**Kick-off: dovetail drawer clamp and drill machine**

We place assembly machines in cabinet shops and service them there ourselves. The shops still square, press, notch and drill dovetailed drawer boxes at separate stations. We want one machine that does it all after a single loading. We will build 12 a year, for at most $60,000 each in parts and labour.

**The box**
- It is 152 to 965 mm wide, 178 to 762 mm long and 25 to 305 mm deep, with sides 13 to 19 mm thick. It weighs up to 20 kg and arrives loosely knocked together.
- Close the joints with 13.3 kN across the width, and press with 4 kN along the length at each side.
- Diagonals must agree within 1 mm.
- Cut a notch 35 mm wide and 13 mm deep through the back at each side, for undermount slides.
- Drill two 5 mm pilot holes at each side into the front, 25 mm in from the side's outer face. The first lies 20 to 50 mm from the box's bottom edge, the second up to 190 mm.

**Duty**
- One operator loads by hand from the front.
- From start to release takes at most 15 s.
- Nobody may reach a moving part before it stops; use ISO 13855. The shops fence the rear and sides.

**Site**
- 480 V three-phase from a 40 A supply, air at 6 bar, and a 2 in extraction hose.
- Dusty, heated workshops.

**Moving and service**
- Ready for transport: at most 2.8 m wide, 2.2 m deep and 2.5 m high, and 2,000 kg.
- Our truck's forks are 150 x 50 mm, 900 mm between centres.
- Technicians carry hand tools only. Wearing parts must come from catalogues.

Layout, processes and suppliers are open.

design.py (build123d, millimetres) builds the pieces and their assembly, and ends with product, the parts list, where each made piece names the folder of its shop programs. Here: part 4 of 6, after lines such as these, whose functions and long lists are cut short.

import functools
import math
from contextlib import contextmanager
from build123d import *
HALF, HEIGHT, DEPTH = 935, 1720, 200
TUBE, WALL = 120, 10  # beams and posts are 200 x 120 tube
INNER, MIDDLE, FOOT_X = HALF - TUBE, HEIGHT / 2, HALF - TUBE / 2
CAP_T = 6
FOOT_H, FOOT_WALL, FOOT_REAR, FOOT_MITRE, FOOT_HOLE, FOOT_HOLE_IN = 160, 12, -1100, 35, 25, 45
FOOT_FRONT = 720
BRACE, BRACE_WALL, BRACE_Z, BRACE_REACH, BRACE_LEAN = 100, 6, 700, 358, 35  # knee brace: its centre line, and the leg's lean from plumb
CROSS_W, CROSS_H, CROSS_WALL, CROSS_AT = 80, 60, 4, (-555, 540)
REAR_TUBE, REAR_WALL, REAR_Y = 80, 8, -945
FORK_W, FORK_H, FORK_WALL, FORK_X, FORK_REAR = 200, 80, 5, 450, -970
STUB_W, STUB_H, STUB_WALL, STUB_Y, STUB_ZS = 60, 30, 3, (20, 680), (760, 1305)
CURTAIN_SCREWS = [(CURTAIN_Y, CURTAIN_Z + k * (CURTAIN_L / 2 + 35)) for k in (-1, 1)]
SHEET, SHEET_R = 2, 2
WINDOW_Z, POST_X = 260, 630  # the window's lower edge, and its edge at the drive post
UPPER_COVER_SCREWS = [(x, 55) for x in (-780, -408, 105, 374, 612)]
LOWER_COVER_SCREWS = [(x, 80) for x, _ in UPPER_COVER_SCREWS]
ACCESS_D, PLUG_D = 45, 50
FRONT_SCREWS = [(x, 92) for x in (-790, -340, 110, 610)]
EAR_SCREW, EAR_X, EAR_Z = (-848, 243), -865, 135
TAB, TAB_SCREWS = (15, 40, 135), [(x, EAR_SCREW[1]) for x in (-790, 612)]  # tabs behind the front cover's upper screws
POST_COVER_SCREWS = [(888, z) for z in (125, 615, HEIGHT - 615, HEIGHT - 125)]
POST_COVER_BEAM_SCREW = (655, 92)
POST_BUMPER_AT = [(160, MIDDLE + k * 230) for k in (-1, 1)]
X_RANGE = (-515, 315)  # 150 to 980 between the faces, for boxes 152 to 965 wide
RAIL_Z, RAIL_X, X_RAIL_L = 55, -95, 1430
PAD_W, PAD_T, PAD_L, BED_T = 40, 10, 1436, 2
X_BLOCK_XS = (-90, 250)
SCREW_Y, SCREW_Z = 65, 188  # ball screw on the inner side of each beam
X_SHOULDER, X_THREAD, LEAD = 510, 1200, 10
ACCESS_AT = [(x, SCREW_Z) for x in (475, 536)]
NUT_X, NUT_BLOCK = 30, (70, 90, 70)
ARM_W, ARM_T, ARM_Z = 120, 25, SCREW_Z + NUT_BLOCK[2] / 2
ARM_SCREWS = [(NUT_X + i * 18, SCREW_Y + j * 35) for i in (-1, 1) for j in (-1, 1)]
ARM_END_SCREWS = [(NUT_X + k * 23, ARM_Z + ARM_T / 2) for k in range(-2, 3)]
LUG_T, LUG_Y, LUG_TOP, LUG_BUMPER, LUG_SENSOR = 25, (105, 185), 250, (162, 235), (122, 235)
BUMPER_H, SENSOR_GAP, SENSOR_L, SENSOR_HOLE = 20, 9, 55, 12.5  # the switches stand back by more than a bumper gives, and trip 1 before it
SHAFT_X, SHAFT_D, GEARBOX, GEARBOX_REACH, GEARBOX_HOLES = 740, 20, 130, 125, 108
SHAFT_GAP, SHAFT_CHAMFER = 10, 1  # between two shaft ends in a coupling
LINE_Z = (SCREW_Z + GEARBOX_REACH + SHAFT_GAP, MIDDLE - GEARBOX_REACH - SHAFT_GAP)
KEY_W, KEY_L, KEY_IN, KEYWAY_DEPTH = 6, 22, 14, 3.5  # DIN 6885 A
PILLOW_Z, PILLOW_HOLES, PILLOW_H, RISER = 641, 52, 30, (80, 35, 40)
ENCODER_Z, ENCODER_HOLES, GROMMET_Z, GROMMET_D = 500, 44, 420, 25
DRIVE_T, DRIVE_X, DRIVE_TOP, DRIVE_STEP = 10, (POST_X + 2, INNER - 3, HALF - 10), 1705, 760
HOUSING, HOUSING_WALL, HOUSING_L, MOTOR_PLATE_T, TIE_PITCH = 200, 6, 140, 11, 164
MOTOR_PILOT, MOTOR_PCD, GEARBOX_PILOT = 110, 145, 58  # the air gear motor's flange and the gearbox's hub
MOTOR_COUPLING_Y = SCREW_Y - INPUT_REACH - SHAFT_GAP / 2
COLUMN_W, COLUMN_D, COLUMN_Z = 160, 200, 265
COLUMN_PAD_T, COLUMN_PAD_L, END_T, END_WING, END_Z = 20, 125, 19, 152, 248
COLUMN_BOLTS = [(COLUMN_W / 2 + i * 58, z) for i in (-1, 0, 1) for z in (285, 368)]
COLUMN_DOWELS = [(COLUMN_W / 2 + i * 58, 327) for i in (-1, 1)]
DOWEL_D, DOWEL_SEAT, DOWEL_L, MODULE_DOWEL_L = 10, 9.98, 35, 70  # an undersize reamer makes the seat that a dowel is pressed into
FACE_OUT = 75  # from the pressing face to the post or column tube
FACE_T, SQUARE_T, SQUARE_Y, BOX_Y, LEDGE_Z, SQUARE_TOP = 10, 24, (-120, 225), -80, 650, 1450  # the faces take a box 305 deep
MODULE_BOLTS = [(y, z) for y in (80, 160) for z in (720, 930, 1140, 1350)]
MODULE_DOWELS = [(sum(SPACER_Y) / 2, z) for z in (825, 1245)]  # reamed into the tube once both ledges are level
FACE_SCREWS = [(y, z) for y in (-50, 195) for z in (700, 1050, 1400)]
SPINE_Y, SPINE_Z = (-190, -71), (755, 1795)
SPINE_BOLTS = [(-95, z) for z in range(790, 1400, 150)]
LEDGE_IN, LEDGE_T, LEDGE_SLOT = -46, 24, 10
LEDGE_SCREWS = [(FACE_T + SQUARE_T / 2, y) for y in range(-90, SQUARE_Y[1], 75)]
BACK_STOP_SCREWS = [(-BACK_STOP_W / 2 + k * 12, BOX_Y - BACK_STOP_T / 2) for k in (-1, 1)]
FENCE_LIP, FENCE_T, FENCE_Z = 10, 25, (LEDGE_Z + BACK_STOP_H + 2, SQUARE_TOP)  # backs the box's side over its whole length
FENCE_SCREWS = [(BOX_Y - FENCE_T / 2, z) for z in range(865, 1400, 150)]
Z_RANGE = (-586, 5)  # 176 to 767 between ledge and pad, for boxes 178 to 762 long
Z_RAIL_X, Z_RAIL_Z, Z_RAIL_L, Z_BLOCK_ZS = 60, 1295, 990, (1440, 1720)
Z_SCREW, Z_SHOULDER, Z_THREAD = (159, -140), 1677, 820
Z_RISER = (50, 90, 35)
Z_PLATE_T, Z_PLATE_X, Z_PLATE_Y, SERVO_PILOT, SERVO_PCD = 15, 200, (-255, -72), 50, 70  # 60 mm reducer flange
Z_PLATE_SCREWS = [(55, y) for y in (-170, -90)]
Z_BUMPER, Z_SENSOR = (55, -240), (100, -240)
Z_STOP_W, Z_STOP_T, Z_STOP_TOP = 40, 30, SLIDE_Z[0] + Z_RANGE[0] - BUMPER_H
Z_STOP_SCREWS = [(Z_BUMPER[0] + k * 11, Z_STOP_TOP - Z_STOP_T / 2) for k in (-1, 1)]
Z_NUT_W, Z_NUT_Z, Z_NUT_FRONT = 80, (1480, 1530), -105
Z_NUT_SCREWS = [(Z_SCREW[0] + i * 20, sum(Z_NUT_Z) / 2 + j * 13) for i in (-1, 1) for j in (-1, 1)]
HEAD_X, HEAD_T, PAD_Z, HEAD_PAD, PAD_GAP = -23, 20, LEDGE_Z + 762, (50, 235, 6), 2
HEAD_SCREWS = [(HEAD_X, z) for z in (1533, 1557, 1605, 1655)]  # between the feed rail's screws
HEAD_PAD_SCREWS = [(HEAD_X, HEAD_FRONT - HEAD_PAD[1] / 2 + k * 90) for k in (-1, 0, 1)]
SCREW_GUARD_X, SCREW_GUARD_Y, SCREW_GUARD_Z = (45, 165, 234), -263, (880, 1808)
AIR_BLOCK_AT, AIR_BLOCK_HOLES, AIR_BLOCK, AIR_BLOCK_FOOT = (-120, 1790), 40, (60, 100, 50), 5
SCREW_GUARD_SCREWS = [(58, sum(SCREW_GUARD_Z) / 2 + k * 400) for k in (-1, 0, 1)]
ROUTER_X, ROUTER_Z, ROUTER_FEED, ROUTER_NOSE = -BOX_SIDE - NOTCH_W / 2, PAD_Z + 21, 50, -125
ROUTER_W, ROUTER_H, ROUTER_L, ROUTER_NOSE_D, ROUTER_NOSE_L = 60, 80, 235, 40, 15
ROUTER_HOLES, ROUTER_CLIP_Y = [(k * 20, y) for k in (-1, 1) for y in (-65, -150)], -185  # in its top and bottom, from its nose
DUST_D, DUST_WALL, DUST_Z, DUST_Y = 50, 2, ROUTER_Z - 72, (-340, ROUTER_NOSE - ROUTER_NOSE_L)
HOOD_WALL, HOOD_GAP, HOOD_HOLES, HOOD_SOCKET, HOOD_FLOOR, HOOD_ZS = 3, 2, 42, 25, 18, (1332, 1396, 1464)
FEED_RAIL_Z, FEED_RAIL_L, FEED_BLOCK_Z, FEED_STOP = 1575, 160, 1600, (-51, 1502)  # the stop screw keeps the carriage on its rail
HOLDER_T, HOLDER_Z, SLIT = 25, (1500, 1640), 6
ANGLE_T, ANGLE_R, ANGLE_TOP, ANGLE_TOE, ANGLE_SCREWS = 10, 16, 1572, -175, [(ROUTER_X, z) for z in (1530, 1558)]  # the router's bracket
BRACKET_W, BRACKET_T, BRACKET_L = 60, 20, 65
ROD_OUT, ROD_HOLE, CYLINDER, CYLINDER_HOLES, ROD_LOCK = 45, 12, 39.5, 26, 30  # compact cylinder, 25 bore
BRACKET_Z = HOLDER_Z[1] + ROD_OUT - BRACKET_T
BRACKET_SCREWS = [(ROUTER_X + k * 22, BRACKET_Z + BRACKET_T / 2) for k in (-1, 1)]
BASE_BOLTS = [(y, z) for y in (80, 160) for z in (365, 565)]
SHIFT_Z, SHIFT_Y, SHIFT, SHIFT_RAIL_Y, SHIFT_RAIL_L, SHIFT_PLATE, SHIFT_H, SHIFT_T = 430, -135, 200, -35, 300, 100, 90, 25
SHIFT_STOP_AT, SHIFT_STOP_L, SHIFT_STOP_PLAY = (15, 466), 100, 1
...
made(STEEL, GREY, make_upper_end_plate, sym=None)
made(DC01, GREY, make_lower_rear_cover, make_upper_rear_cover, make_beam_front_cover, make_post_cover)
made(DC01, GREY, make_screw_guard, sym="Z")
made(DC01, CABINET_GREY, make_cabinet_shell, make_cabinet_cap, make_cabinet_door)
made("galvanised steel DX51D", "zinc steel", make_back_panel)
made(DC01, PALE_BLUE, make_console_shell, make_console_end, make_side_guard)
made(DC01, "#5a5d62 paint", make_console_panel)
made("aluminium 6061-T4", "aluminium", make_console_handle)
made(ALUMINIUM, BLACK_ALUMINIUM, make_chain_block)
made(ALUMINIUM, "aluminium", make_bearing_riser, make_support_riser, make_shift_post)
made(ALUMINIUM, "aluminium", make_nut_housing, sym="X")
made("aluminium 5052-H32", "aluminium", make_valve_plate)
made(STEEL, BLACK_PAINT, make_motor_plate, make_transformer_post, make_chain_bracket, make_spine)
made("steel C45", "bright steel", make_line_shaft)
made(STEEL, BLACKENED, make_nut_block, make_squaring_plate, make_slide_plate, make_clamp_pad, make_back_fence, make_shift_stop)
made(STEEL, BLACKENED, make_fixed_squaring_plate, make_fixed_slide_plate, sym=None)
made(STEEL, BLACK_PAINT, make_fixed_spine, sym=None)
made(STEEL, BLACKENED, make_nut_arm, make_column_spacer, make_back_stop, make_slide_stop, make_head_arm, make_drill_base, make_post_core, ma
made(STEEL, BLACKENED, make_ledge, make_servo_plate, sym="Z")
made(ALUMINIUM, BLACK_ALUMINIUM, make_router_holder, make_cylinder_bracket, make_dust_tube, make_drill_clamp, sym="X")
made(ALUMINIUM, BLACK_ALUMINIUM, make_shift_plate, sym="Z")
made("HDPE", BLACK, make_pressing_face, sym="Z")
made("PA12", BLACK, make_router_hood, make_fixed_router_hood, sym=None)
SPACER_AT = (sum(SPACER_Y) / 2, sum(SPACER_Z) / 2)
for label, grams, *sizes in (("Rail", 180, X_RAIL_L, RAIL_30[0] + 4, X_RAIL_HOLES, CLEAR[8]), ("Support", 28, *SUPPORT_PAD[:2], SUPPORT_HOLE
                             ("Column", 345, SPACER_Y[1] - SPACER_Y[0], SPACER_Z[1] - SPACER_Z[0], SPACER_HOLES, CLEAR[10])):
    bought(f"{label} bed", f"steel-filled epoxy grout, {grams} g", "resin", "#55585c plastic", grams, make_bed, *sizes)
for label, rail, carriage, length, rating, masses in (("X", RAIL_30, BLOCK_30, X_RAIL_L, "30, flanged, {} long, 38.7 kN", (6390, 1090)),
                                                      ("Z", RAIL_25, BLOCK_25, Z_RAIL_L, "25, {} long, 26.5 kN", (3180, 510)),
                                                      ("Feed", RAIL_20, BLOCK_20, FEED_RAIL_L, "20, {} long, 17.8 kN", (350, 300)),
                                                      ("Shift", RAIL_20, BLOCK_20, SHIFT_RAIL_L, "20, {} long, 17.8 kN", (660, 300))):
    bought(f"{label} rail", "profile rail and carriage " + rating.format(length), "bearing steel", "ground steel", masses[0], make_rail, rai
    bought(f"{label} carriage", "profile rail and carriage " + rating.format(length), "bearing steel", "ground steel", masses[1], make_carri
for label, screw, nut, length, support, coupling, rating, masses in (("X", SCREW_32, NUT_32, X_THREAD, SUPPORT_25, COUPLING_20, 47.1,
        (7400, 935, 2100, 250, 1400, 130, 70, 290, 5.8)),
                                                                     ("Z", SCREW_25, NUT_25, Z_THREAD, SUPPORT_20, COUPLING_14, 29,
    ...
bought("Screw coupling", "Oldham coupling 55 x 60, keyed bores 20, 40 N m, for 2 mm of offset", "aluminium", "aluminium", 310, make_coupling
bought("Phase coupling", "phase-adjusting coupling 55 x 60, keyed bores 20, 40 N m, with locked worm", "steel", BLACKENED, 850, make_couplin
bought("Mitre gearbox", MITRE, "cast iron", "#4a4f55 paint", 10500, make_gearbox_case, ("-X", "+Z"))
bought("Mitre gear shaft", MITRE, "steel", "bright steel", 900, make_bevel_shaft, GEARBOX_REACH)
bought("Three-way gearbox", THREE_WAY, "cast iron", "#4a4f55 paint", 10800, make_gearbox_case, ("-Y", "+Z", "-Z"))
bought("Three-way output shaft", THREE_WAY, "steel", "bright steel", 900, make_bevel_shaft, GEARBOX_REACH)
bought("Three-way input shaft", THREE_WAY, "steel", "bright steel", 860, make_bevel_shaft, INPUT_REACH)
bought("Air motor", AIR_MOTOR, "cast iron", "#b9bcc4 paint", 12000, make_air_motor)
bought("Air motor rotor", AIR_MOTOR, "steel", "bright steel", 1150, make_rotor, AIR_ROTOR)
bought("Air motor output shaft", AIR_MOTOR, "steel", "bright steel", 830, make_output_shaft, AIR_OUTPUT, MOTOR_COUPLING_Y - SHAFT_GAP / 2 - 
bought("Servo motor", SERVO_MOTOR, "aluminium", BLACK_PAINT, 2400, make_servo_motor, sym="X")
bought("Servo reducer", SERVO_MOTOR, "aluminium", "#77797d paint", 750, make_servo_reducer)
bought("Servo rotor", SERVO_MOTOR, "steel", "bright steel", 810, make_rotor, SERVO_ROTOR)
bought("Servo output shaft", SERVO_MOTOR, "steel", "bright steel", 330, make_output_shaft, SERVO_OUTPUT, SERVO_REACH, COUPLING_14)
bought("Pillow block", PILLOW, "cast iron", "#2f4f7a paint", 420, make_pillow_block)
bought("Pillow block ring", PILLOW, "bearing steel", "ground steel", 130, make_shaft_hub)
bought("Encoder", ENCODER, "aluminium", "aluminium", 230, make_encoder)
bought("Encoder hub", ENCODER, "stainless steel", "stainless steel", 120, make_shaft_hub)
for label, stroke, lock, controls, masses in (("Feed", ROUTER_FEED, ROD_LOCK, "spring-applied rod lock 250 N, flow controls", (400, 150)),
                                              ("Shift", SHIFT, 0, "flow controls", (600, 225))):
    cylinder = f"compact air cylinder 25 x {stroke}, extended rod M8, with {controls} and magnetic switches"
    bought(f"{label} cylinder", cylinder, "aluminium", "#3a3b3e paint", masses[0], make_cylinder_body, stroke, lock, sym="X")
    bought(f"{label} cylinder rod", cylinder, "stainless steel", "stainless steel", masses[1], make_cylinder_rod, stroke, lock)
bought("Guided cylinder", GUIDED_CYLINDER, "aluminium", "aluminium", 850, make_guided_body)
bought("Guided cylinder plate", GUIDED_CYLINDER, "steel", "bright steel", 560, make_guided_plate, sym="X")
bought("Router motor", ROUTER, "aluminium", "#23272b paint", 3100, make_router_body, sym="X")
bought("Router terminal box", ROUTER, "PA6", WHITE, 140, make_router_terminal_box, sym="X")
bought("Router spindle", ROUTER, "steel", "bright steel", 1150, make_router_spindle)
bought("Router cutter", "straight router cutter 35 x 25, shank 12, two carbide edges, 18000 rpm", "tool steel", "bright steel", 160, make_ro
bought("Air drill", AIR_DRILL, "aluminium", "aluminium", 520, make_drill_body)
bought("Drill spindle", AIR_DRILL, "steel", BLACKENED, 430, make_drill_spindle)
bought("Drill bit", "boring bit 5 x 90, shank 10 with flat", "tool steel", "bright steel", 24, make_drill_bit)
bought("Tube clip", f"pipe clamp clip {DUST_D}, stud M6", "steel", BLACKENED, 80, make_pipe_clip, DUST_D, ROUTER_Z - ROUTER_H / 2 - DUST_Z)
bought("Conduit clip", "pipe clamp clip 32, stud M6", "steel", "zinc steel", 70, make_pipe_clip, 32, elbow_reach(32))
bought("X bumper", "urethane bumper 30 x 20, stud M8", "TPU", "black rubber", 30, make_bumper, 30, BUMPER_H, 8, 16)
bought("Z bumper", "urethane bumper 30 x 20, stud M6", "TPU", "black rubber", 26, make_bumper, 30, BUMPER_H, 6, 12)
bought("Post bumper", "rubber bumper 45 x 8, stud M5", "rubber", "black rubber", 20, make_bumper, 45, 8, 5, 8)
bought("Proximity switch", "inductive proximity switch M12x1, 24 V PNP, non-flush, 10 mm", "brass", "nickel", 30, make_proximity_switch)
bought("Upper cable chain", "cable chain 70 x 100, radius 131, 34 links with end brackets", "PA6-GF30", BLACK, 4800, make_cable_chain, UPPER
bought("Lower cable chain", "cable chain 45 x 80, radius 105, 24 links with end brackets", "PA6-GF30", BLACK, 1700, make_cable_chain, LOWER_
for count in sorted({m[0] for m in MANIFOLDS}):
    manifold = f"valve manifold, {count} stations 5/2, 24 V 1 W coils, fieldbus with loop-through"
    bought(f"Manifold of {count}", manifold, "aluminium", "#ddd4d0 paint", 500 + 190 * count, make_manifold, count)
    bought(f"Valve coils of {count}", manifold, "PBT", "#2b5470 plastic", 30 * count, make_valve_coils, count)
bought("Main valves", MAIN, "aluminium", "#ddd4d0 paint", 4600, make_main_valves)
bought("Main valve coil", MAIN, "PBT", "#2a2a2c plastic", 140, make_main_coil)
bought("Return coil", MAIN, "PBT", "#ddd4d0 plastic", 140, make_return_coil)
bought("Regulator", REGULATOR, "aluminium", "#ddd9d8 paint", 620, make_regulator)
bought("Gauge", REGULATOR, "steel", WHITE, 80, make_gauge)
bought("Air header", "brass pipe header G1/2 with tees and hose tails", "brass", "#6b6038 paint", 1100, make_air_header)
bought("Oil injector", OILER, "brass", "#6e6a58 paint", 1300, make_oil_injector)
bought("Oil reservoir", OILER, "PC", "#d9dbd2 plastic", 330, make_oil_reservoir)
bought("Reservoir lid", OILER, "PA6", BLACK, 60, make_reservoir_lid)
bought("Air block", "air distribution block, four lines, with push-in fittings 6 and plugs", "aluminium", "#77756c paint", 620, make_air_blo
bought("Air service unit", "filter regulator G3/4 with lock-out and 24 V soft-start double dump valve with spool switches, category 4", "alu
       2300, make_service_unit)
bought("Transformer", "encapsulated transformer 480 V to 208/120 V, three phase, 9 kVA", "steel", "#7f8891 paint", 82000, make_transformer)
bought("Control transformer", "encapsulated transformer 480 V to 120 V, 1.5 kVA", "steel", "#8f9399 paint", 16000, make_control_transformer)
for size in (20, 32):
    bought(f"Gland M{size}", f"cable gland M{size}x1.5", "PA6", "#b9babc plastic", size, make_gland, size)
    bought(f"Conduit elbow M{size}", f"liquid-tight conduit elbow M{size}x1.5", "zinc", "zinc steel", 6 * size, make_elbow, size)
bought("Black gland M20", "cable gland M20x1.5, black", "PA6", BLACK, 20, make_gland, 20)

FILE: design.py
for (size, (pitch, flats, height)), grams in zip(LOCK_NUTS.items(), (4.5, 4.7, 4.3, 10.6)):
    bought(f"Lock nut M{size}", f"panel lock nut M{size}x{pitch}, flats {flats}, height {height}", "brass", "nickel", grams, make_lock_nut, size)
bought("Filter fan", "filter fan 120 V 20 W, 105 m3/h, cut-out 223", "ABS", "#e2d9d6 plastic", 1300, make_grille, True)
bought("Exhaust grille", "exhaust filter, cut-out 223", "ABS", "#e2d9d6 plastic", 420, make_grille, False)
bought("Junction box", "junction box 100 x 120 x 53 with terminals and five glands M16", "ABS", "#c9c3c4 plastic", 380, make_junction_box)
bought("Curtain sender", "safety light curtain sender, type 4, 14 mm, 1220 high, 24 V", "aluminium", "#e8c820 paint", 1900, make_light_curtain)
bought("Curtain receiver", "safety light curtain receiver, type 4, 14 mm, 15 ms, 1220 high, 24 V, two outputs", "aluminium", "#e8c820 paint", 1900, make_light_curtain)
bought("Hinge pin half", "lift-off barrel hinge 14 round, 100 long, tapped M4", "steel", "#55585c paint", 64, make_hinge_half, True)
bought("Hinge socket half", "lift-off barrel hinge 14 round, 100 long, tapped M4", "steel", "#55585c paint", 47, make_hinge_half, False)
bought("Door seal", f"self-adhesive closed-cell foam strip {SEAL_W} x {SEAL_T}", "foam", "black rubber", 30, make_door_seal)
bought("Hole plug", f"hole plug {ACCESS_D} mm, flat head {PLUG_D}, panel 0.8 to 3.2", "PA6", BLACK, 5, make_hole_plug)

bought("Grommet", f"rubber grommet for a {GROMMET_D} mm hole, bore 12, {DRIVE_T} mm panel", "rubber", "black rubber", 8, make_grommet)
bought("Door clamp", "enclosure door clamp, M5", "zinc", "zinc steel", 50, make_door_clamp)
bought("Disconnect handle", "door handle for a disconnect switch, lockable, 8 square", "PA6", "#b3261e plastic", 90, make_disconnect_handle)
bought("Panel spacer", f"aluminium round spacer M6 x {PANEL_SPACER}, plain, outside 12", "aluminium", "aluminium", 4.4, make_panel_spacer)
bought("Earth lug", "bare ring terminal 6 mm2, M6", "copper", "tin", 2.1, make_ring_lug)
bought("Toothed washer", "toothed lock washer DIN6797 A 6.4", "spring steel", "zinc steel", 0.3, make_toothed_washer)
bought("Top-hat rail", f"top-hat rail 35 x 7.5, {DIN_L} long", "steel", "zinc steel", 240, make_din_rail)
bought("Wiring duct", f"slotted wiring duct 40 x 60, {DIN_L} long", "PVC", "#9a9da0 plastic", 260, make_duct)
for label, sold_as, grams in (("Disconnect", "disconnect switch 3 poles 480 V 63 A with shaft", 520),
                              ("Fuse holder", "fuse holder 3 poles with time-delay fuses 480 V 20 A", 560),
                              ("Control fuse holder", "fuse holder 2 poles with time-delay fuses 480 V 6 A", 140),
                              ("Control breaker", "circuit breaker 2 poles 240 V 10 A", 250),
                              ("Circuit breaker", "circuit breaker 3 poles 240 V 25 A", 380), ("Contactor", "contactor 3 poles 25 A, coil 24 V 5 W, mirror contact", 520),
                              ("Power supply", "power supply 120 V to 24 V 10 A 240 W", 900),
                              ("Controller", "programmable controller 24 V, 14 inputs, 10 outputs, counter and fieldbus", 480),
                              ("Input and output module", "module with 16 inputs and 24 outputs 24 V 0.5 A", 300),
                              ("Safety relay", "safety relay 24 V, two channels, manual reset, instant and 0.4 s delayed contacts", 340),
                              ("Branch breaker", "circuit breaker 3 poles 240 V 16 A", 380), ("Fuse block", "electronic fuse block 24 V, 8 channels of 2 A", 160),
                              ("Terminal strip", "24 terminal blocks 6 mm2 with earth terminals", 420)):
    bought(label, sold_as, "PA6", "#b8bbbd plastic", grams, make_device, label)
bought("Servo drive", "servo drive 750 W 230 V, 4.4 A, 13 A peak, brake output, safe torque off", "aluminium", "#2c2f33 paint", 1600, make_drive, DRIVE_WS[0])
bought("Router inverter", "frequency inverter 1.5 kW 230 V 7.5 A, 300 Hz, with braking resistor, motor overload trip and safe torque off", "aluminium", "#2c2f33 paint", 1900,
       make_drive, DRIVE_WS[1])
bought("Touch screen", "touch panel 6 in, 24 V 8 W", "ABS", "#d6d0d4 plastic", 620, make_touch_screen)
STOP_BUTTON = "emergency stop 22 mm, head 40, twist release, 2 NC"
bought("Stop button collar", STOP_BUTTON, "PA6", YELLOW, 55, make_stop_collar)
bought("Stop button head", STOP_BUTTON, "PA6", "#7a1c18 plastic", 20, make_stop_head)
bought("Reset button", "push button 22 mm, lit, 24 V, 2 NO", "PA6", "#2456a6 plastic", 45, make_reset_button)
bought("Start button", "capacitive palm button 24 V, two outputs", "PA6", BLACK, 45, make_start_button)
for size in WASHERS:
    standard(f"Washer M{size}", f"ISO7089 M{size}", "zinc steel", make_washer, size)
for label, length in (("Dowel", DOWEL_L), ("Module dowel", MODULE_DOWEL_L)):
    standard(label, f"ISO2338 {DOWEL_D}x{length}", "bright steel", make_dowel, length)
for size in (6, 8):
    standard(f"Nut M{size}", f"ISO4032 M{size}", "zinc steel", make_nut, size)
for size in CLINCH_HOLE:
    standard(f"Clinch nut M{size}", f"CLINCH M{size}", "zinc steel", make_clinch_nut, size)
standard("Earth stud", "STUD M6x16", "zinc steel", make_clinch_stud, 16)
standard("Panel stud", "STUD M6x35", "zinc steel", make_clinch_stud, 35)
standard("Levelling nut", "ISO4032 M24", "zinc steel", make_nut, 24)
SCREW_KINDS = {"Cap screw": ("ISO4762", BLACKENED, make_cap_screw), "Button screw": ("ISO7380", BLACKENED, make_button_screw),
               "Hex bolt": ("ISO4017", "zinc steel", make_hex_bolt),
               "Countersunk screw": ("ISO10642", BLACKENED, make_countersunk_screw), "Set screw": ("ISO4026", BLACKENED, make_set_screw)}
CAP, BUTTON, HEX, SUNK, SET = SCREW_KINDS
LOCKED = (SUNK, SET)  # they turn, or seat in plastic that creeps


@functools.cache
def shape(name):
    maker, sizes, _, entry = PIECES[name]
    THREADS.clear()
    part = maker(*sizes)
    if THREADS:
        entry["threads"] = list(THREADS)
    return part


# ---------------------------------------------------------------- putting it together
class Site:
    """A datum on the machine; flip names the axis across which all that stands on it is mirrored."""

    def __init__(self, datum=Location(), flip=None):
        self.plane, self.flip = Plane(datum), flip

    def image(self, v):
        v = WAY[v] if isinstance(v, str) else Vector(v)
        return v - 2 * v.dot(WAY["+" + self.flip]) * WAY["+" + self.flip] if self.flip else v

    def point(self, p):
        return self.plane.from_local_coords(self.image(p))

    def way(self, v):
        return self.point(v) - self.plane.origin

    def place(self, name, local):
        """On a mirrored site a piece is turned over about its own plane of symmetry."""
        sym, own = PIECES[name][2], Plane(local)
        if not (self.flip and sym):
            return self.plane.location * local
        across = WAY["+" + sym]
        origin = own.from_local_coords(2 * across * middle_of(name).dot(across))
        return Plane(self.point(origin), x_dir=self.way(own.x_dir * (-1 if sym == "X" else 1)), z_dir=self.way(own.z_dir * (-1 if sym == "Z" else 1))).location


@functools.cache
def middle_of(name):
    return shape(name).bounding_box().center()


FLOOR, LOWER, UPPER = Site(), Site(PORTAL), Site(PORTAL * Pos(0, 0, HEIGHT), "Z")
HALVES = {"lower": LOWER, "upper": UPPER}
COLUMNS = {"travelling": (Site(PORTAL * Pos(-FACE_OUT, 0, 0)), "column"), "fixed": (Site(PORTAL * Pos(FACE_OUT - INNER, 0, 0), "X"), "frame")}
POST_SIDES = {"Curtain receiver": Site(PORTAL * Pos(HALF, 0, 0)), "Curtain sender": Site(PORTAL * Pos(-HALF, 0, 0), "X")}
HERE = [Location()]
PLACES, BODIES, JOINS, JOINTS, COUPLES, STOPS, DRIVES, TOOLS, CABLES, ORDER = {}, {"frame": []}, [], [], [], [], [], [], [], []
NOW = {"site": FLOOR, "body": "frame", "steps": ORDER}


@contextmanager
def using(**state):
    before = dict(NOW)
    NOW.update(state)
    yield
    NOW.update(before)


def copies(name, places=HERE, body=None):
    """Sets copies of a piece on the present site and gives their names."""
    names = []
    for local in places:
        PLACES.setdefault(name, []).append(NOW["site"].place(name, local))
        names.append(f"{name}-{len(PLACES[name])}")
    BODIES.setdefault(body or NOW["body"], []).extend(names)
    return names


def place_of(copy):
    name, number = copy.rsplit("-", 1)
    return PLACES[name][int(number) - 1]


def bring(names, *moves):
    """One step of the assembly; moves lead from the place outward, as way, distance, way, distance."""
    ways, lengths = [NOW["site"].way(w) for w in moves[::2]], moves[1::2]
    path = {"from": rounded(ways[0]), "travel": lengths[0]} if len(ways) == 1 else {"path": [rounded(w * n) for w, n in zip(ways, lengths)]}
    NOW["steps"].append({"put": list(names), **(path if ways else {})})
    return names


def join(how, names, others):
    JOINS.extend([a, b, how] for a in names for b in others)


def put(name, places=HERE, *moves, body=None, **joins):
    names = bring(copies(name, places, body), *moves)
    for how, others in joins.items():
        join(how, names, others)
    return names


def screws(kind, d, length, places, body=None, then=()):
    """Screws that all point the same way; then leads out of a tight place."""
    name, (norm, finish, maker) = f"{kind} M{d}x{length}", SCREW_KINDS[kind]
    if name not in PIECES:
        standard(name, f"{norm} M{d}x{length}" + " with thread lock" * (kind in LOCKED), finish, maker, d, length)
    return put(name, places, Plane(places[0]).z_dir, length + 20, *then, body=body)


def screw_on(place, kind, d, length, level, holes):
    """Screws through a unit's foot."""
    return screws(kind, d, length, [place * p for p in on("+Z", level, holes)])


def mount(name, place, holes, *parts, foot=UNIT_FOOT):
    """A unit with a foot, and its M5 screws; parts are its other pieces, each with its place on it."""
    names = copies(name, [place]) + [c for part, local in parts for c in copies(part, [place * local])]
    bring(names, Plane(place).z_dir, 60)
    screw_on(place, BUTTON, 5, 10, foot, holes)


def pour(name, places, seats):
    """An epoxy bed on each seat."""
    for bed, seat in zip(copies(name, places), seats):
        NOW["steps"].append({"put": [bed], "in_place": "poured"})
        join("glue", [bed], [seat])


def clinch(sheet, d, places, *then):
    """Nuts pressed into a sheet from the side that the places look to."""
    put(f"Clinch nut M{d}", places, Plane(places[0]).z_dir, 20, *then, press=sheet)


def earth_point(place, travel, lugs=1):
    """A toothed washer and ring lugs on bared metal; gives the seat of the nut or screw."""
    out = Plane(place).z_dir
    put("Toothed washer", [place], out, travel)
    for k in range(lugs):
        put("Earth lug", [place * Pos(0, 0, TOOTHED_T + k * RING_LUG_T) * Rot(0, 0, 180 * k)], out, travel)
    return [place * Pos(0, 0, TOOTHED_T + lugs * RING_LUG_T)]


def earth_stud(sheet, t, place, lugs=1):
    out = Plane(place).z_dir
    put("Earth stud", [place * Pos(0, 0, -t)], -out, 30, press=sheet)
    put("Nut M6", earth_point(place, 40, lugs), out, 40)


@contextmanager
def group(name, *moves):
    """What is built on the bench first, and then comes in as one."""
    steps = []
    with using(steps=steps):
        yield
    NOW["steps"].append({"group": name, "steps": steps})
    bring(["@" + name], *moves)


def joint(name, kind, parent, at, axis, span=None, body=None, axes=LOWER, **more):
    """The axis is one of the portal's, unless axes names another site."""
    JOINTS.append({"name": name, "type": kind, "on": parent, "moves": body or name, "at": rounded(NOW["site"].point(at)), "axis": rounded(axes.way(axis)),
                   **({"range": list(span)} if span else {}), **more})


def couple(follower, driver, ratio, between):
    COUPLES.append({"follows": follower, "drive": driver, "ratio": ratio, "between": between, "unit": True})


def drive(name, by, rated, peak, speed, **more):
    DRIVES.append({"joint": name, "by": by, "rated": rated, "peak": peak, "speed": speed, **more})


def stop(name, at, between):
    STOPS.append({"joint": name, "at": at, "between": between})


def weld_frame():
    sides = (1, -1)
    feet = put("Foot", [Pos(k * FOOT_X, 0, 0) for k in sides])
    with using(site=LOWER):
        beams = put("Lower beam", HERE, "+Z", 300, weld=feet)
        posts = [put(name, HERE, "+Z", 300, weld=[foot] + beams)[0] for name, foot in zip(("Drive post", "Fixed post"), feet)]
        beams += put("Upper beam", [Pos(0, 0, HEIGHT)], "+Z", 200, weld=posts)
        for k, post in zip(sides, posts):
            put("Post cap", [Pos(k * FOOT_X, 0, HEIGHT - CAP_T)], "+Z", 50, weld=[post])
    pockets = put("Fork pocket", [Pos(k * FORK_X, 0, 0) for k in sides], "-Y", 200, weld=beams[:1])
    rear = put("Rear tube", [Pos(0, REAR_Y, 0)], "+Z", 200, weld=feet + pockets)
    legs = []
    for k, foot, post in zip(sides, feet, posts):
        legs += put("Brace leg", [Pos(k * FOOT_X, KNEE.Y, KNEE.Z) * Rot(-BRACE_LEAN, 0, 0)], "+Z", 100, weld=[foot])
        put("Brace arm", [PORTAL * Pos(k * FOOT_X, 0, BRACE_Z)], (k, 0, 0), 150, weld=[post, legs[-1]])
    put("Cross tube", [Pos(0, *CROSS_AT)], "+Z", 300, weld=legs)
    put("Valve upright", [Pos(x, REAR_Y, 0) for x in UPRIGHT_XS], "+Z", 100, weld=rear)
    for beam, site in zip(beams, HALVES.values()):
        with using(site=site):
            put("Rail pad", on("+Y", DEPTH, [(RAIL_X, RAIL_Z)]), "+Y", 50, weld=[beam])
            put("Support pad", on("+Z", TUBE, SUPPORT_PAD_ATS), "+Z", 50, weld=[beam])
            put("Cover tab", [Pos(x, 0, 0) for x, _ in TAB_SCREWS], "+Z", 50, weld=[beam])
            put("Stop lug", [Pos(x, 0, 0) for x in LUG_XS], "+Z", 50, weld=[beam])
    for post, (name, site) in zip(posts, POST_SIDES.items()):
        with using(site=site):
            stubs = put("Curtain stub", [Pos(STUB_W / 2, 0, z) for z in STUB_ZS], "+X", 100, weld=[post])
            with group(f"{name.lower()} guard", "+Y", 150):
                clinch(put("Curtain guard", weld=stubs), 5, on("+X", 0, CURTAIN_SCREWS), "+X", 60)
    with using(site=POST_SIDES["Curtain sender"]):
        x, y, z = 1.5 * STUB_W, CONSOLE_BRACKET_Y[1] - CONSOLE_FLANGE[0] / 2, STUB_ZS[0]
        bracket = put("Console bracket", [Pos(x, 0, z)], "+X", 100, weld=stubs[:1])
        put("Console flange", on("+Z", z + STUB_H / 2, [(x, y)], "-Y"), "+Z", 50, weld=bracket)
    pads = [put("Tube pad", [Pos(HALF + TUBE_PAD[0] / 2, y, z)], "+X", 50, weld=[feet[0] if z < FOOT_H else posts[0]])[0] for y, z in TUBE_PADS]
    hanger_x = CAB_X[0] - HANGER[0] / 2
    for (y, z), held_by, hanger in zip(CAB_TUBES, (pads[:2], pads[2:]), (Pos(hanger_x, CAB_MID_Y, 0), Pos(hanger_x, CAB_MID_Y, HANGER_SPAN) * Rot(180, 0, 0))):
        bar = put("Cabinet tube", [Pos(HALF + TUBE_PAD[0] + CAB_TUBE / 2, y, z)], "+X", 100, weld=held_by)
        put("Cabinet hanger", [hanger], "+X", 100, weld=bar)
    with using(site=SIDE_GUARD_SITE):
        for name, length, bolt, seat in zip(("Short guard standoff", "Long guard standoff"), SIDE_STANDOFFS, SIDE_GUARD_BOLTS, (feet[1], legs[1])):
            put(name, on("-X", length, [bolt]), "-X", 50, weld=[seat])
    root = console_arm_frame()[0]
    arm = put("Console arm", [root], Plane(root).z_dir, 100, weld=legs[1:])
    put("Console flange", [CONSOLE * CONSOLE_BACK * Pos(*CONSOLE_FLANGE_AT)], Plane(root).z_dir, 100, weld=arm)
    levellers = [(k * FOOT_X, FOOT_FRONT - FOOT_HOLE_IN) for k in sides]
    for at, foot in zip(levellers, feet):
        put("Levelling nut", on("+Z", FOOT_WALL, [at]), "+Z", 200, weld=[foot])
    screws(HEX, 24, 80, on("+Z", 80, levellers))


SIDE_GUARD_SITE = Site(Pos(*SIDE_GUARD_AT) * Rot(SIDE_GUARD_TURN, 0, 0))
LUG_XS = (NUT_X - ARM_W / 2 + X_RANGE[0] - BUMPER_H - LUG_T / 2, NUT_X + ARM_W / 2 + X_RANGE[1] + BUMPER_H + LUG_T / 2)
SCREW_COUPLING = on("-X", SHAFT_X - GEARBOX_REACH - SHAFT_GAP / 2, [(SCREW_Y, SCREW_Z)])[0]


def on_line(z, face="+Z"):
    """On the line shafts' axis, with the keys toward the operator."""
    return on(face, z, [(SHAFT_X, SCREW_Y)], "+Y")


def tighten(place, size, body, ends=slice(None)):
    screws(SET, size[5], size[7], [place * p for p in set_screw_places(size)[ends]], body)


def build_x_drive():
    """The air motor turns a three-way gearbox; two line shafts and two mitre gearboxes carry that to both ball screws."""
    rear, middle = -DRIVE_T, [(SHAFT_X, MIDDLE)]
    with group("X drive", "-Y", 200, "+Z", 1800):
        put("Drive plate")
        put("Grommet", on("-Y", rear, [(SHAFT_X, GROMMET_Z)]), "-Y", 30)
        case, outputs = copies("Three-way gearbox", [Pos(SHAFT_X, SCREW_Y, MIDDLE)]), {}
        pinion = copies("Three-way input shaft", on("-Y", SCREW_Y, middle, "-Z"), "motor shaft")
        for half, site in HALVES.items():
            with using(site=site):
                outputs[half] = copies("Three-way output shaft", on_line(MIDDLE, "-Z"), f"{half} line shaft")
        bring(case + pinion + outputs["lower"] + outputs["upper"], "+Y", 150)
        screws(HEX, 10, 25, on("-Y", rear, grid(GEARBOX_HOLES, GEARBOX_HOLES, *middle)))
        coupling = on("+Y", MOTOR_COUPLING_Y, middle, "-Z")
        put("X coupling", coupling, "-Y", 100, body="motor shaft")
        with group("motor housing", "-Y", 200):
            housing = put("Motor housing", [Pos(SHAFT_X, 0, MIDDLE)])
            put("Housing floor", on("-Y", rear, middle), "+Y", 50, weld=housing)
            put("Motor plate", on("+Y", MOTOR_Y, middle), "-Y", 50, weld=housing)
        screws(CAP, 8, 170, on("-Y", MOTOR_Y, grid(TIE_PITCH, TIE_PITCH, *middle)))
        flange = on("+Y", MOTOR_Y, middle, "-Z")
        motor, rotor, output = copies("Air motor", flange), copies("Air motor rotor", flange, "air rotor"), copies("Air motor output shaft", flange, "motor shaft")
        bring(motor + rotor + output, "-Y", 150)
        screws(CAP, 8, 25, on("-Y", MOTOR_Y - AIR_FLANGE[1], circle(MOTOR_PCD, at=middle[0])))
        tighten(coupling[0], COUPLING_20, "motor shaft")
        for (half, site), sense in zip(HALVES.items(), (1, -1)):
            line, screw = f"{half} line shaft", f"{half} screw"
            with using(site=site):
                couplings = on_line(LINE_Z[0] - SHAFT_GAP / 2) + on_line(LINE_Z[1] + SHAFT_GAP / 2)
                put("Phase coupling" if half == "upper" else "X coupling", couplings[1:], "-Z", 100, body=line)
                put("Bearing riser", [Pos(SHAFT_X, 0, PILLOW_Z)], "+Y", 100)
                with group(line, "-Z", 40, "+Y", 200):
                    put("Line shaft", on_line(LINE_Z[0]), body=line)
                    hubs = on_line(PILLOW_Z)
                    bring(copies("Pillow block", on("+Y", RISER[1], [(SHAFT_X, PILLOW_Z)], "+Z")) + copies("Pillow block ring", hubs, line), "+Z", 150)
                    if half == "lower":
                        hubs += on_line(ENCODER_Z)
                        bring(copies("Encoder", hubs[1:]) + copies("Encoder hub", hubs[1:], line), "-Z", 250)
                    put("X key", on("+Y", SCREW_Y + SHAFT_D / 2 - KEYWAY_DEPTH, [(SHAFT_X, LINE_Z[0] + KEY_IN), (SHAFT_X, LINE_Z[1] - KEY_IN)], "+Z"), "+Y",
                        30, body=line)
                    put("X coupling", couplings[:1], "-Z", 100, body=line)
                screws(HEX, 10, 55, on("-Y", rear, grid(PILLOW_HOLES, 0, (SHAFT_X, PILLOW_Z))))
                if half == "lower":
                    screws(CAP, 5, 20, on("-Y", rear, grid(ENCODER_HOLES, 0, (SHAFT_X, ENCODER_Z))))
                upright, level = copies("Mitre gear shaft", on_line(SCREW_Z), line), copies("Mitre gear shaft", on("-X", SHAFT_X, [(SCREW_Y, SCREW_Z)]), screw)
                bring(copies("Mitre gearbox", [Pos(SHAFT_X, SCREW_Y, SCREW_Z)]) + upright + level, "-Z", 40, "+Y", 200)
                screws(HEX, 10, 25, on("-Y", rear, grid(GEARBOX_HOLES, GEARBOX_HOLES, (SHAFT_X, SCREW_Z))))
                for place in couplings:
                    tighten(place, COUPLING_20, line)
                screws(SET, 6, 6, [hub * on("+X", SHAFT_D / 2 + 6, [(0, 20)])[0] for hub in hubs], line)
                put("Screw coupling", [SCREW_COUPLING], "-X", 100, body=screw)
                joint(screw, "hinge", "frame", (X_SHOULDER, SCREW_Y, SCREW_Z), "+X")
                joint(line, "hinge", "frame", (SHAFT_X, SCREW_Y, PILLOW_Z), "+Z")
                couple(line, screw, sense, upright + level)
    screws(HEX, 10, 20, on("-Y", rear, DRIVE_BOLTS))
    joint("motor shaft", "hinge", "frame", (SHAFT_X, MOTOR_Y, MIDDLE), "+Y")
    joint("air rotor", "hinge", "frame", (SHAFT_X, MOTOR_Y - AIR_PORTS[0], MIDDLE), "+Y")
    couple("motor shaft", "lower line shaft", -1, pinion + outputs["lower"])
    couple("air rotor", "motor shaft", 5, rotor + output)
    # 4.1 N m x 5 x 2 pi / 10 mm, less a quarter for gears and screws; the starting torque gives the peak
    # The controller changes to the creep valve 20 before the box and before either end of the travel.
    drive("x", motor + rotor, 9600, 14800, 100)


def ball_screw_set(label, block_name, block_place, shoulder, nut_at, supports, sizes, turning, sliding):
    """A screw with its nut, nut housing, both bearings and lock nut; shoulder is its place, nut_at the housing's distance from there."""
    (screw, nut, support, length, coupling), along = sizes, Plane(shoulder).z_dir
    seat = shoulder * Pos(0, 0, nut_at)
    shaft, runner = copies(f"{label} ball screw", [shoulder], turning), copies(f"{label} ball nut", [seat], sliding)
    bring(shaft + runner)
    put(block_name, [block_place], along, length + 50, body=sliding)
    screws(CAP, nut[6], 25, [seat * p for p in on("-Z", -nut[3], nut_holes(nut))], sliding)
    clamped = support[7] + 2 * support[9]
    bring(copies(f"{label} fixed support", supports[:1]) + copies(f"{label} fixed bearing rings", [shoulder * Pos(0, 0, -clamped / 2)], turning), -along, 120)
    put(f"{label} shaft nut", [shoulder * Pos(0, 0, -clamped) * Rot(180, 0, 0)], -along, 80, body=turning)
    ring = copies(f"{label} floating bearing ring", [shoulder * Pos(0, 0, length + support[8] / 2)], turning)
    bring(copies(f"{label} floating support", supports[1:]) + ring, along, 60)
    join("press", ring, shaft)
    key = shoulder * key_seat(-screw[2] - screw[6], 1, coupling)
    put(f"{label} key", [key], Plane(key).z_dir, 30, body=turning)
    return shaft + runner


def support_screws(supports, size, length):
    for place, fixed in zip(supports, (True, False)):
        screw_on(place, CAP, size[6], length, size[3] - COUNTERBORE[size[6]][1], support_holes(size, fixed))


def lay_rail(label, rail, length, place, screw_length):
    put(f"{label} rail", [place], Plane(place).z_dir, 60)
    screw_on(place, CAP, rail[4], screw_length, rail[1] - rail[7], [(x, 0) for x in rail_holes(rail, length)])


def fit_switch(tip, back):
    """A proximity switch through a plate whose far face lies back behind its tip."""
    ahead = Plane(tip).z_dir
    put("Proximity switch", [tip], -ahead, 70)
    put("Lock nut M12", [tip * Pos(0, 0, -back) * Rot(180, 0, 0)], -ahead, 40)
    put("Lock nut M12", [tip * Pos(0, 0, SENSOR_GAP - BUMPER_H)], ahead, 40)


def build_x_axis():
    joint("x", "slide", "frame", (COLUMN_W / 2, END_Y, MIDDLE), "+X", X_RANGE, "column")
    for n, (half, site) in enumerate(HALVES.items()):
        screw = f"{half} screw"
        with using(site=site):
            pour("Rail bed", on("+Y", RAIL_SEAT - BED_T, [(RAIL_X, RAIL_Z)]), [f"Rail pad-{n + 1}"])
            pour("Support bed", on("+Z", SUPPORT_SEAT - BED_T, SUPPORT_PAD_ATS), [f"Support pad-{2 * n + k}" for k in (1, 2)])
            lay_rail("X", RAIL_30, X_RAIL_L, on("+Y", RAIL_SEAT, [(RAIL_X, RAIL_Z)])[0], 25)
            supports = on("+Z", SUPPORT_SEAT, [(X_FIXED_X, SCREW_Y), (X_FLOAT_X, SCREW_Y)])
            with group(screw, "-X", 40, "-Y", 250, site.image("+Z"), 1800 if half == "lower" else 300):
                pair = ball_screw_set("X", "Nut block", Pos(NUT_X, SCREW_Y, SCREW_Z), on("-X", X_SHOULDER, [(SCREW_Y, SCREW_Z)])[0],
                                      X_SHOULDER - NUT_X - NUT_BLOCK[0] / 2,
                                      supports, (SCREW_32, NUT_32, SUPPORT_25, X_THREAD, COUPLING_20), screw, "column")
            support_screws(supports, SUPPORT_25, 75)
            tighten(SCREW_COUPLING, COUPLING_20, screw)
            couple(screw, "x", -360 / LEAD, pair)
            arm = put("Nut arm", HERE, "+Z", 100, body="column")
            screws(CAP, 8, 30, on("+Z", ARM_Z + ARM_T - COUNTERBORE[8][1], ARM_SCREWS), "column")
            for x, k, face, end in zip(LUG_XS, (1, -1), ("+X", "-X"), X_RANGE):
                stop("x", end, arm + put("X bumper", on(face, x + k * LUG_T / 2, [LUG_BUMPER]), face, 60))
                if half == "lower":
                    fit_switch(on(face, x + k * (LUG_T / 2 + BUMPER_H - SENSOR_GAP), [LUG_SENSOR])[0], LUG_T + BUMPER_H - SENSOR_GAP)
    covers = put("Lower rear cover", HERE, "+Z", 500, "+Y", 500), put("Upper rear cover", [Pos(0, 0, HEIGHT)], "-Y", 250)
    for site, cover, holes in zip(HALVES.values(), covers, (LOWER_COVER_SCREWS, UPPER_COVER_SCREWS)):
        with using(site=site):
            screws(BUTTON, 6, 12, on("-Y", -SHEET, holes), then=("+Z", 900))
            put("Hole plug", on("-Y", -SHEET, ACCESS_AT), "-Y", 30, "+Z", 900, snap=cover)
            put("Beam front cover", [Pos(0, DEPTH, 0)], "+Y", 100)
            screws(BUTTON, 6, 12, on("+Y", DEPTH + SHEET, FRONT_SCREWS + TAB_SCREWS + [EAR_SCREW]))
            for x in X_BLOCK_XS:
                put("X carriage", on("+Y", RAIL_SEAT, [(x, RAIL_Z)]), "+X", RAIL_X + X_RAIL_L / 2 + 60 - x, "+Y", 100, body="column")
    with group("post cover", "+Y", 250):
        clinch(put("Post cover"), 5, on("+X", POST_X + SHEET, POST_BUMPER_AT), "-Y", 200)
    screws(BUTTON, 6, 12, on("+Y", DEPTH + SHEET, POST_COVER_SCREWS + twins([POST_COVER_BEAM_SCREW])))
    put("Post bumper", on("-X", POST_X, POST_BUMPER_AT), "-X", 40)

def build_column():
    front = END_Y + END_T
    with group("column", "+Y", 350):
        column = put("Column tube")
        for site, end in zip(HALVES.values(), ("End plate", "Upper end plate")):
            with using(site=site):
                pad = put("Column pad", HERE, "+Y", 50, weld=column)
                put(end, HERE, "+Y", 50)
                put("Dowel", on("+Y", COLUMN_Y[1], COLUMN_DOWELS), "+Y", 60, press=pad)
                put("Washer M12", on("+Y", front, COLUMN_BOLTS), "+Y", 30)
                screws(HEX, 12, 40, on("+Y", front + WASHERS[12][2], COLUMN_BOLTS))
    for site in HALVES.values():
        with using(site=site):
            screws(CAP, 10, 20, on("+Y", front - COUNTERBORE[10][1], X_BLOCK_SCREWS))
            screws(CAP, 8, 30, on("+Y", front - COUNTERBORE[8][1], ARM_END_SCREWS))


JBOX_PLACES = {"travelling": Pos(CHAIN_ARM_X, JBOX_Y, CHAIN_ARM_Z + CHAIN_ARM_T), "fixed": PORTAL * on("-X", -HALF, [POST_JBOX_AT])[0],
               "valves": on("+Y", REAR_Y, [VALVE_JBOX_AT])[0]}


def fit_junction_box(name):
    mount("Junction box", JBOX_PLACES[name], grid(0, JBOX_HOLES), foot=JBOX_FOOT)


def build_lower_chain():
    with group("chain tray", "+Y", 30, "+Z", 600):
        clinch(put("Chain tray"), 6, on("-Z", TRAY_Z - TRAY_T, chain_screws(LOWER_CHAIN, LOWER_CHAIN_AT, 0)), "-Z", 60)
    screws(HEX, 8, 16, on("+Y", REAR_Y + UPRIGHT + TRAY_T, [(x, TRAY_SCREW_Z) for x in UPRIGHT_XS]))
    put("Lower cable chain", [Pos(*LOWER_CHAIN_AT)], "+Z", 400)
    screws(BUTTON, 6, 16, on("+Z", TRAY_Z + CHAIN_FLOOR, chain_screws(LOWER_CHAIN, LOWER_CHAIN_AT, 0)), then=("+Z", 60, "-Y", 400))
    top = CHAIN_ARM_Z + CHAIN_ARM_T
    with using(body="column"):
        with group("chain arm", LOWER.way("+Z"), 150, "-Y", 300):
            foot = put("Chain arm foot", [PORTAL])
            put("Chain arm", HERE, "-Y", 50, weld=foot)
            fit_junction_box("travelling")
            put("Chain block", HERE, "-Z", 50)
            screws(HEX, 8, 35, on("+Z", top, CHAIN_BLOCK_BOLTS))
        screws(HEX, 8, 20, [PORTAL * p for p in on("-Y", COLUMN_Y[0] - CHAIN_FOOT_T, CHAIN_FOOT_SCREWS)], then=("+X", 200, "+Z", 300))
        screws(BUTTON, 6, 20, on("-Z", CHAIN_BLOCK_Z - CHAIN_FLOOR, chain_screws(LOWER_CHAIN, LOWER_CHAIN_AT, 1)), then=("-Z", 30, "+X", 200, "+Z", 300))


def pinch(holder, x, *points):
    """The clamp screws of a slit holder, in the holder's own coordinates."""
    with using(site=Site(place_of(holder[0]))):
        screws(CAP, 6, 40, on("+X", x + 18, points))


def fit_cylinder(label, face, name, stroke, speed):
    """A compact cylinder on the bracket that lies before its front face."""
    barrel, rod = copies(f"{label} cylinder", [face]), copies(f"{label} cylinder rod", [face], name)
    bring(barrel + rod, -Plane(face).z_dir, 100)
    screw_on(face, CAP, 5, 30, BRACKET_T, grid(CYLINDER_HOLES, CYLINDER_HOLES))
    put("Nut M8", [face * Pos(0, 0, ROD_OUT) * Rot(180, 0, 0)], Plane(face).z_dir, 40, body=name)  # jams the rod in what it moves
    drive(name, barrel + rod, 240, 295, speed)  # 25 bore at 6 bar; the flow controls set the speed
    for end in (0, stroke):
        stop(name, end, rod + barrel)


ROUTER_PLACE = on("+Y", ROUTER_NOSE, [(ROUTER_X, ROUTER_Z)], "-X")[0]


def build_slide(side, hand):
    """The slide with its clamp pad, and the notch router on its feed."""
    feed, spindle = f"{side} router feed", f"{side} router"
    sunk = SLIDE_REAR + COUNTERBORE[8][1]
    put(hand("Slide plate"))
    put("Head arm", HERE, "+Y", 100)
    screws(CAP, 8, 25, on("-Y", sunk, HEAD_SCREWS))
    put("Clamp pad", HERE, "-Z", 50)
    screws(SUNK, 6, 16, on("-Z", PAD_Z, HEAD_PAD_SCREWS))
    lay_rail("Feed", RAIL_20, FEED_RAIL_L, on("-Y", SLIDE_REAR, [(ROUTER_X, FEED_RAIL_Z)], "+Z")[0], 20)
    screws(CAP, 8, 16, on("-Y", SLIDE_REAR, [FEED_STOP]))
    with using(body=feed):
        put("Feed carriage", on("-Y", SLIDE_REAR, [(ROUTER_X, FEED_BLOCK_Z)], "+Z"), "+Z", 120, "-Y", 60)
        put("Router holder", HERE, "-Y", 60)
        screws(CAP, 5, 20, on("-Y", HOLDER_Y - HOLDER_T / 2 + 10, FEED_BLOCK_SCREWS))
        with group(spindle, "-Y", 300):
            motor, rotor = copies("Router motor", [ROUTER_PLACE]), copies("Router spindle", [ROUTER_PLACE], spindle)
            bring(motor + rotor + copies("Router terminal box", [ROUTER_PLACE]))
            put("Router bracket", HERE, "+Z", 60)
            screws(CAP, 6, 20, on("+Z", ANGLE_SEAT, ROUTER_SCREWS))
            clip = put("Tube clip", on("-Z", ROUTER_Z - ROUTER_H / 2, [(ROUTER_X, ROUTER_NOSE + ROUTER_CLIP_Y)]), "-Z", 40)
            put(hand("Router hood"), HERE, "+Y", 100)
            screws(BUTTON, 4, 12, on("+Y", DUST_Y[1] + HOOD_WALL, HOOD_SCREWS))
            join("clamp", clip, put("Dust tube", [Pos(ROUTER_X, 0, DUST_Z)], "-Y", 250))
            cutter = put("Router cutter", [ROUTER_PLACE], "+Y", 80, body=spindle)
            join("clamp", rotor, cutter)
        put("Washer M8", on("-Y", ANGLE_REAR, ANGLE_SCREWS), "-Y", 30)
        screws(CAP, 8, 25, on("-Y", ANGLE_REAR - WASHERS[8][2], ANGLE_SCREWS))
    with group(feed, "+Z", 150):
        put("Cylinder bracket")
        fit_cylinder("Feed", on("-Z", BRACKET_Z + BRACKET_T, [(ROUTER_X, HOLDER_Y)])[0], feed, ROUTER_FEED, 25)
    screws(CAP, 6, 80, on("-Y", SLIDE_REAR - BRACKET_L, BRACKET_SCREWS))
    joint(feed, "slide", f"{side} slide", (ROUTER_X, HOLDER_Y, FEED_BLOCK_Z), "-Z", (0, ROUTER_FEED))
    joint(spindle, "hinge", feed, (ROUTER_X, HOLDER_Y, ROUTER_Z), "+Y")
    drive(spindle, motor + rotor, 0.8, 1.6, 108000)  # the notch takes 0.6 N m in hardwood; the inverter brakes it to rest in 0.3 s
    TOOLS.append({"on": cutter[0], "at": rounded(NOW["site"].point((ROUTER_X, ROUTER_NOSE + CUTTER[2], ROUTER_Z))), "payload_kg": 0})


SERVO_PLACES = {side: on("-Z", Z_TOP, [Z_SCREW], across)[0] for side, across in (("travelling", "+Y"), ("fixed", "+X"))}


def build_pressing_column(side, base):
    z, slide, screw, rotor_body = f"{side} z", f"{side} slide", f"{side} screw", f"{side} servo rotor"

    def hand(name):
        return "Fixed " + name.lower() if side == "fixed" else name

    carrier = ["Fixed post-1" if side == "fixed" else "Column tube-1"]
    pour("Column bed", on("-X", FACE_OUT, [SPACER_AT]), carrier)
    put("Module dowel", on("-X", FACE_OUT + WALL, MODULE_DOWELS), "-X", 40, press=carrier)
    put("Column spacer", HERE, "-X", 100)
    with group(f"{side} pressing column", "-X", 25, "-Y", 300, "+Z", 1400):
        put(hand("Spine"))
        put(hand("Squaring plate"), HERE, "-X", 100)
        screws(CAP, 10, 30, on("-X", FACE_T + COUNTERBORE[10][1], SPINE_BOLTS))
        ledge = put("Ledge", HERE, "-Z", 60)
        screws(CAP, 10, 40, on("-Z", LEDGE_Z - LEDGE_T, LEDGE_SCREWS))
        put("Back stop", HERE, "+Z", 100)
        screws(CAP, 8, 40, on("-Z", LEDGE_Z - LEDGE_T, BACK_STOP_SCREWS))
        lay_rail("Z", RAIL_25, Z_RAIL_L, on("-Y", SPINE_Y[0], [(Z_RAIL_X, Z_RAIL_Z)], "+Z")[0], 25)
        put("Z carriage", on("-Y", SPINE_Y[0], [(Z_RAIL_X, at) for at in Z_BLOCK_ZS], "+Z"), "+Z", 450, body=slide)
        put("Slide stop", HERE, "-Y", 60)
        screws(CAP, 8, 80, on("-Y", SPINE_Y[0] - BRACKET_L, Z_STOP_SCREWS))
        bumpers = put("Z bumper", on("+Z", Z_STOP_TOP, [Z_BUMPER]), "+Z", 40)
        put("Support riser", [Pos(FACE_OUT + Z_RISER[0] / 2, Z_SCREW[1], at) for at in (Z_FIXED_Z, Z_FLOAT_Z - SUPPORT_20[5] / 2)], "+X", 60)
        supports = on("+X", FACE_OUT + Z_RISER[0], [(Z_SCREW[1], Z_FIXED_Z), (Z_SCREW[1], Z_FLOAT_Z)], "+Z")
        coupling = on("+Z", Z_TOP - SERVO_REACH - SHAFT_GAP / 2, [Z_SCREW])
        with group(screw, "+X", 150):
            pair = ball_screw_set("Z", "Nut housing", Location(), on("-Z", Z_SHOULDER, [Z_SCREW])[0], Z_SHOULDER - Z_NUT_Z[1], supports,
                                  (SCREW_25, NUT_25, SUPPORT_20, Z_THREAD, COUPLING_14), screw, slide)
            put("Z coupling", coupling, "+Z", 60, body=screw)
        support_screws(supports, SUPPORT_20, 110)
        with using(body=slide):
            with group(slide, "-Y", 500):
                build_slide(side, hand)
            screws(CAP, 6, 20, on("-Y", SLIDE_REAR + CAP_HEAD[6][1], Z_BLOCK_SCREWS))
            screws(CAP, 8, 25, on("-Y", SLIDE_REAR + COUNTERBORE[8][1], Z_NUT_SCREWS))
        put("Back fence", HERE, "+Z", 1100)
        screws(CAP, 6, 25, on("-X", COUNTERBORE[6][1] - FENCE_LIP, FENCE_SCREWS))
        with group(f"{side} servo", "+Z", 100):
            put("Servo plate")
            flange = on("-Z", Z_TOP, [Z_SCREW])
            motor, rotor, output = copies("Servo motor", [SERVO_PLACES[side]]), copies("Servo rotor", flange, rotor_body), copies("Servo output shaft", flange, screw)
            bring(motor + copies("Servo reducer", flange) + rotor + output, "+Z", 100)
            screws(CAP, 5, 25, on("-Z", SPINE_Z[1], circle(SERVO_PCD, at=Z_SCREW)))
            bumpers += put("Z bumper", on("-Z", SPINE_Z[1], [Z_BUMPER]), "-Z", 40)
            fit_switch(on("-Z", SPINE_Z[1] - BUMPER_H + SENSOR_GAP, [Z_SENSOR])[0], Z_PLATE_T + BUMPER_H - SENSOR_GAP)
        screws(CAP, 8, 30, on("+Z", Z_TOP, Z_PLATE_SCREWS))
        tighten(coupling[0], COUPLING_14, screw)
        if side == "travelling":
            with group("screw guard", "+X", 250):
                clinch(put("Screw guard"), 5, on("-X", SCREW_GUARD_X[2] - SHEET / 2, grid(AIR_BLOCK_HOLES, 0, AIR_BLOCK_AT)), "-X", 230)
        else:
            put("Screw guard", HERE, "+X", 250)
        screws(BUTTON, 6, 12, on("+Y", SPINE_Y[1] + SHEET, SCREW_GUARD_SCREWS))
    screws(CAP, 10, 65, on("-X", FACE_T + COUNTERBORE[10][1], MODULE_BOLTS))
    put("Pressing face", HERE, "+Y", 350)
    screws(SUNK, 6, 20, on("-X", 0, FACE_SCREWS))
    joint(z, "slide", base, (Z_RAIL_X, SLIDE_FRONT, sum(Z_BLOCK_ZS) / 2), "+Z", Z_RANGE, slide)
    joint(screw, "hinge", base, (*Z_SCREW, Z_FIXED_Z), "+Z")
    joint(rotor_body, "hinge", base, (*Z_SCREW, Z_TOP + SERVO_L / 2), "+Z")
    couple(screw, z, -360 / LEAD, pair)
    couple(rotor_body, screw, 4, rotor + output)
    drive(z, motor + rotor, 4500, 4500, 165, brake=True)  # 2.39 N m x 4 x 2 pi / 10 mm, less losses, is 5100 N; the drive limits it
    for end, bumper in zip(Z_RANGE, bumpers):
        stop(z, end, [hand("Slide plate") + "-1", bumper])
    if side == "travelling":
        TOOLS.append({"on": ledge[0], "at": rounded(NOW["site"].point((LEDGE_IN / 2, 50, LEDGE_Z))), "payload_kg": 20})


def build_predrill(side, base):
    shift, feed, spindle = f"{side} drill shift", f"{side} drill feed", f"{side} drill"
    with group(f"{side} predrill", "-Z", 30, "-X", 150, "+Y", 800):
        put("Drill base")
        lay_rail("Shift", RAIL_20, SHIFT_RAIL_L, on("-X", BASE_X, [(SHIFT_RAIL_Y, SHIFT_Z)])[0], 20)
        with using(body=shift):
            put("Shift carriage", on("-X", BASE_X, [(SHIFT_Y, SHIFT_Z)]), "-Y", 150)
            put("Shift plate", HERE, "-X", 60)
            screws(CAP, 5, 20, on("-X", SHIFT_X - SHIFT_T / 2 + 10, SHIFT_BLOCK_SCREWS))
            middle = [Pos(DRILL_X, SHIFT_Y, SHIFT_Z)]
            barrel, tool_plate = copies("Guided cylinder", middle), copies("Guided cylinder plate", middle, feed)
            bring(barrel + tool_plate, "-X", 60)
            screws(CAP, 6, 45, on("-X", DRILL_X - GUIDED[0] / 2 + COUNTERBORE[6][1], [(SHIFT_Y + a, SHIFT_Z + b) for a, b in GUIDED_SCREWS]))
        with using(body=feed):
            with group(spindle, "+Z", 200):
                holder, nose = put("Drill clamp"), on("+Z", DRILL_TIP - DRILL_BIT[1], [(DRILL_X, DRILL_Y)])
                motor, rotor = copies("Air drill", nose), copies("Drill spindle", nose, spindle)
                bring(motor + rotor, "+Z", 200)
                join("clamp", holder, motor)
                pinch(holder, DRILL_X, (CLAMP_SCREW_Y, CLAMP_Z + CLAMP_T / 2))
                bit = put("Drill bit", nose, "+Z", 50, body=spindle)
                screws(SET, 5, 8, [nose[0] * p for p in on("+X", CHUCK[0] / 2, [(0, CHUCK[1] - 14)])], spindle)
            screws(CAP, 6, 35, on("+Z", CLAMP_Z + CLAMP_T, CLAMP_SCREWS))
        with group(shift, "-Y", 100):
            put("Shift post")
            fit_cylinder("Shift", on("+Y", POST_Y, [(SHIFT_X, SHIFT_Z)], "+Z")[0], shift, SHIFT, 200)
        screws(CAP, 8, 40, on("+X", FACE_OUT, POST_SCREWS))
        put("Shift stop", HERE, "-X", 60)
        screws(CAP, 8, 55, on("-X", BASE_X - SHIFT_STOP_W + COUNTERBORE[8][1], SHIFT_STOP_SCREWS))
        reach = SHIFT_PLATE / 2 + SHIFT_STOP_PLAY + SHIFT_STOP_L
        for face, seat, head in (("-Y", POST_Y, SHIFT_Y - reach), ("+Y", SHIFT_STOP_YS[0] + SHIFT_STOP_T / 2, SHIFT_Y + SHIFT + reach)):
            with group(f"{side} stop screw {face}", face, SHIFT_STOP_L):
                screws(HEX, 8, SHIFT_STOP_L, on(face, head, [SHIFT_STOP_AT]))
                put("Nut M8", on(face, seat, [SHIFT_STOP_AT]), -WAY[face], SHIFT_STOP_L)
    screws(CAP, 10, 35, on("-X", BASE_X, BASE_BOLTS))
    joint(shift, "slide", base, (SHIFT_X, SHIFT_Y, SHIFT_Z), "+Y", (0, SHIFT))
    joint(feed, "slide", shift, (DRILL_X, SHIFT_Y, SHIFT_Z), "+Z", (0, DRILL_FEED))
    joint(spindle, "hinge", feed, (DRILL_X, DRILL_Y, CLAMP_Z), "+Z")
    drive(feed, barrel + tool_plate, 240, 295, 40)
    drive(spindle, motor + rotor, 0.9, 1.8, 18000)
    for end in (0, DRILL_FEED):
        stop(feed, end, tool_plate + barrel)
    TOOLS.append({"on": bit[0], "at": rounded(NOW["site"].point((DRILL_X, DRILL_Y, DRILL_TIP))), "payload_kg": 0})


AIR_BLOCK_PLACE = on("+X", SCREW_GUARD_X[2] + SHEET / 2, [AIR_BLOCK_AT])[0]


def build_upper_chain():
    with using(site=COLUMNS["travelling"][0], body="column"):
        with group("chain bracket", "+Z", 15, "+Y", 100, "+Z", 300):
            clinch(put("Chain bracket"), 6, on("-Z", CHAIN_BRACKET_TOP - CHAIN_BRACKET_T, CHAIN_BRACKET_NUTS), "-Z", 150)
        screws(CAP, 6, 16, on("+Z", Z_TOP + CHAIN_BRACKET_T, CHAIN_BRACKET_SCREWS))
        mount("Air block", AIR_BLOCK_PLACE, grid(AIR_BLOCK_HOLES, 0), foot=AIR_BLOCK_FOOT)
    put("Upper cable chain", [Pos(*UPPER_CHAIN_AT)], "+Y", 250)
    for end, (body, length) in enumerate((("frame", 12), ("column", 16))):
        screws(BUTTON, 6, length, on("+Z", HEIGHT + 2 * end * UPPER_CHAIN[2] + CHAIN_FLOOR, chain_screws(UPPER_CHAIN, UPPER_CHAIN_AT, end)), body)


SPARE_BLOCKS = on("+Y", REAR_Y, SPARE_BLOCK_ATS)


def on_valve_plate(at):
    return on("-Y", VALVE_Y, [at])[0]
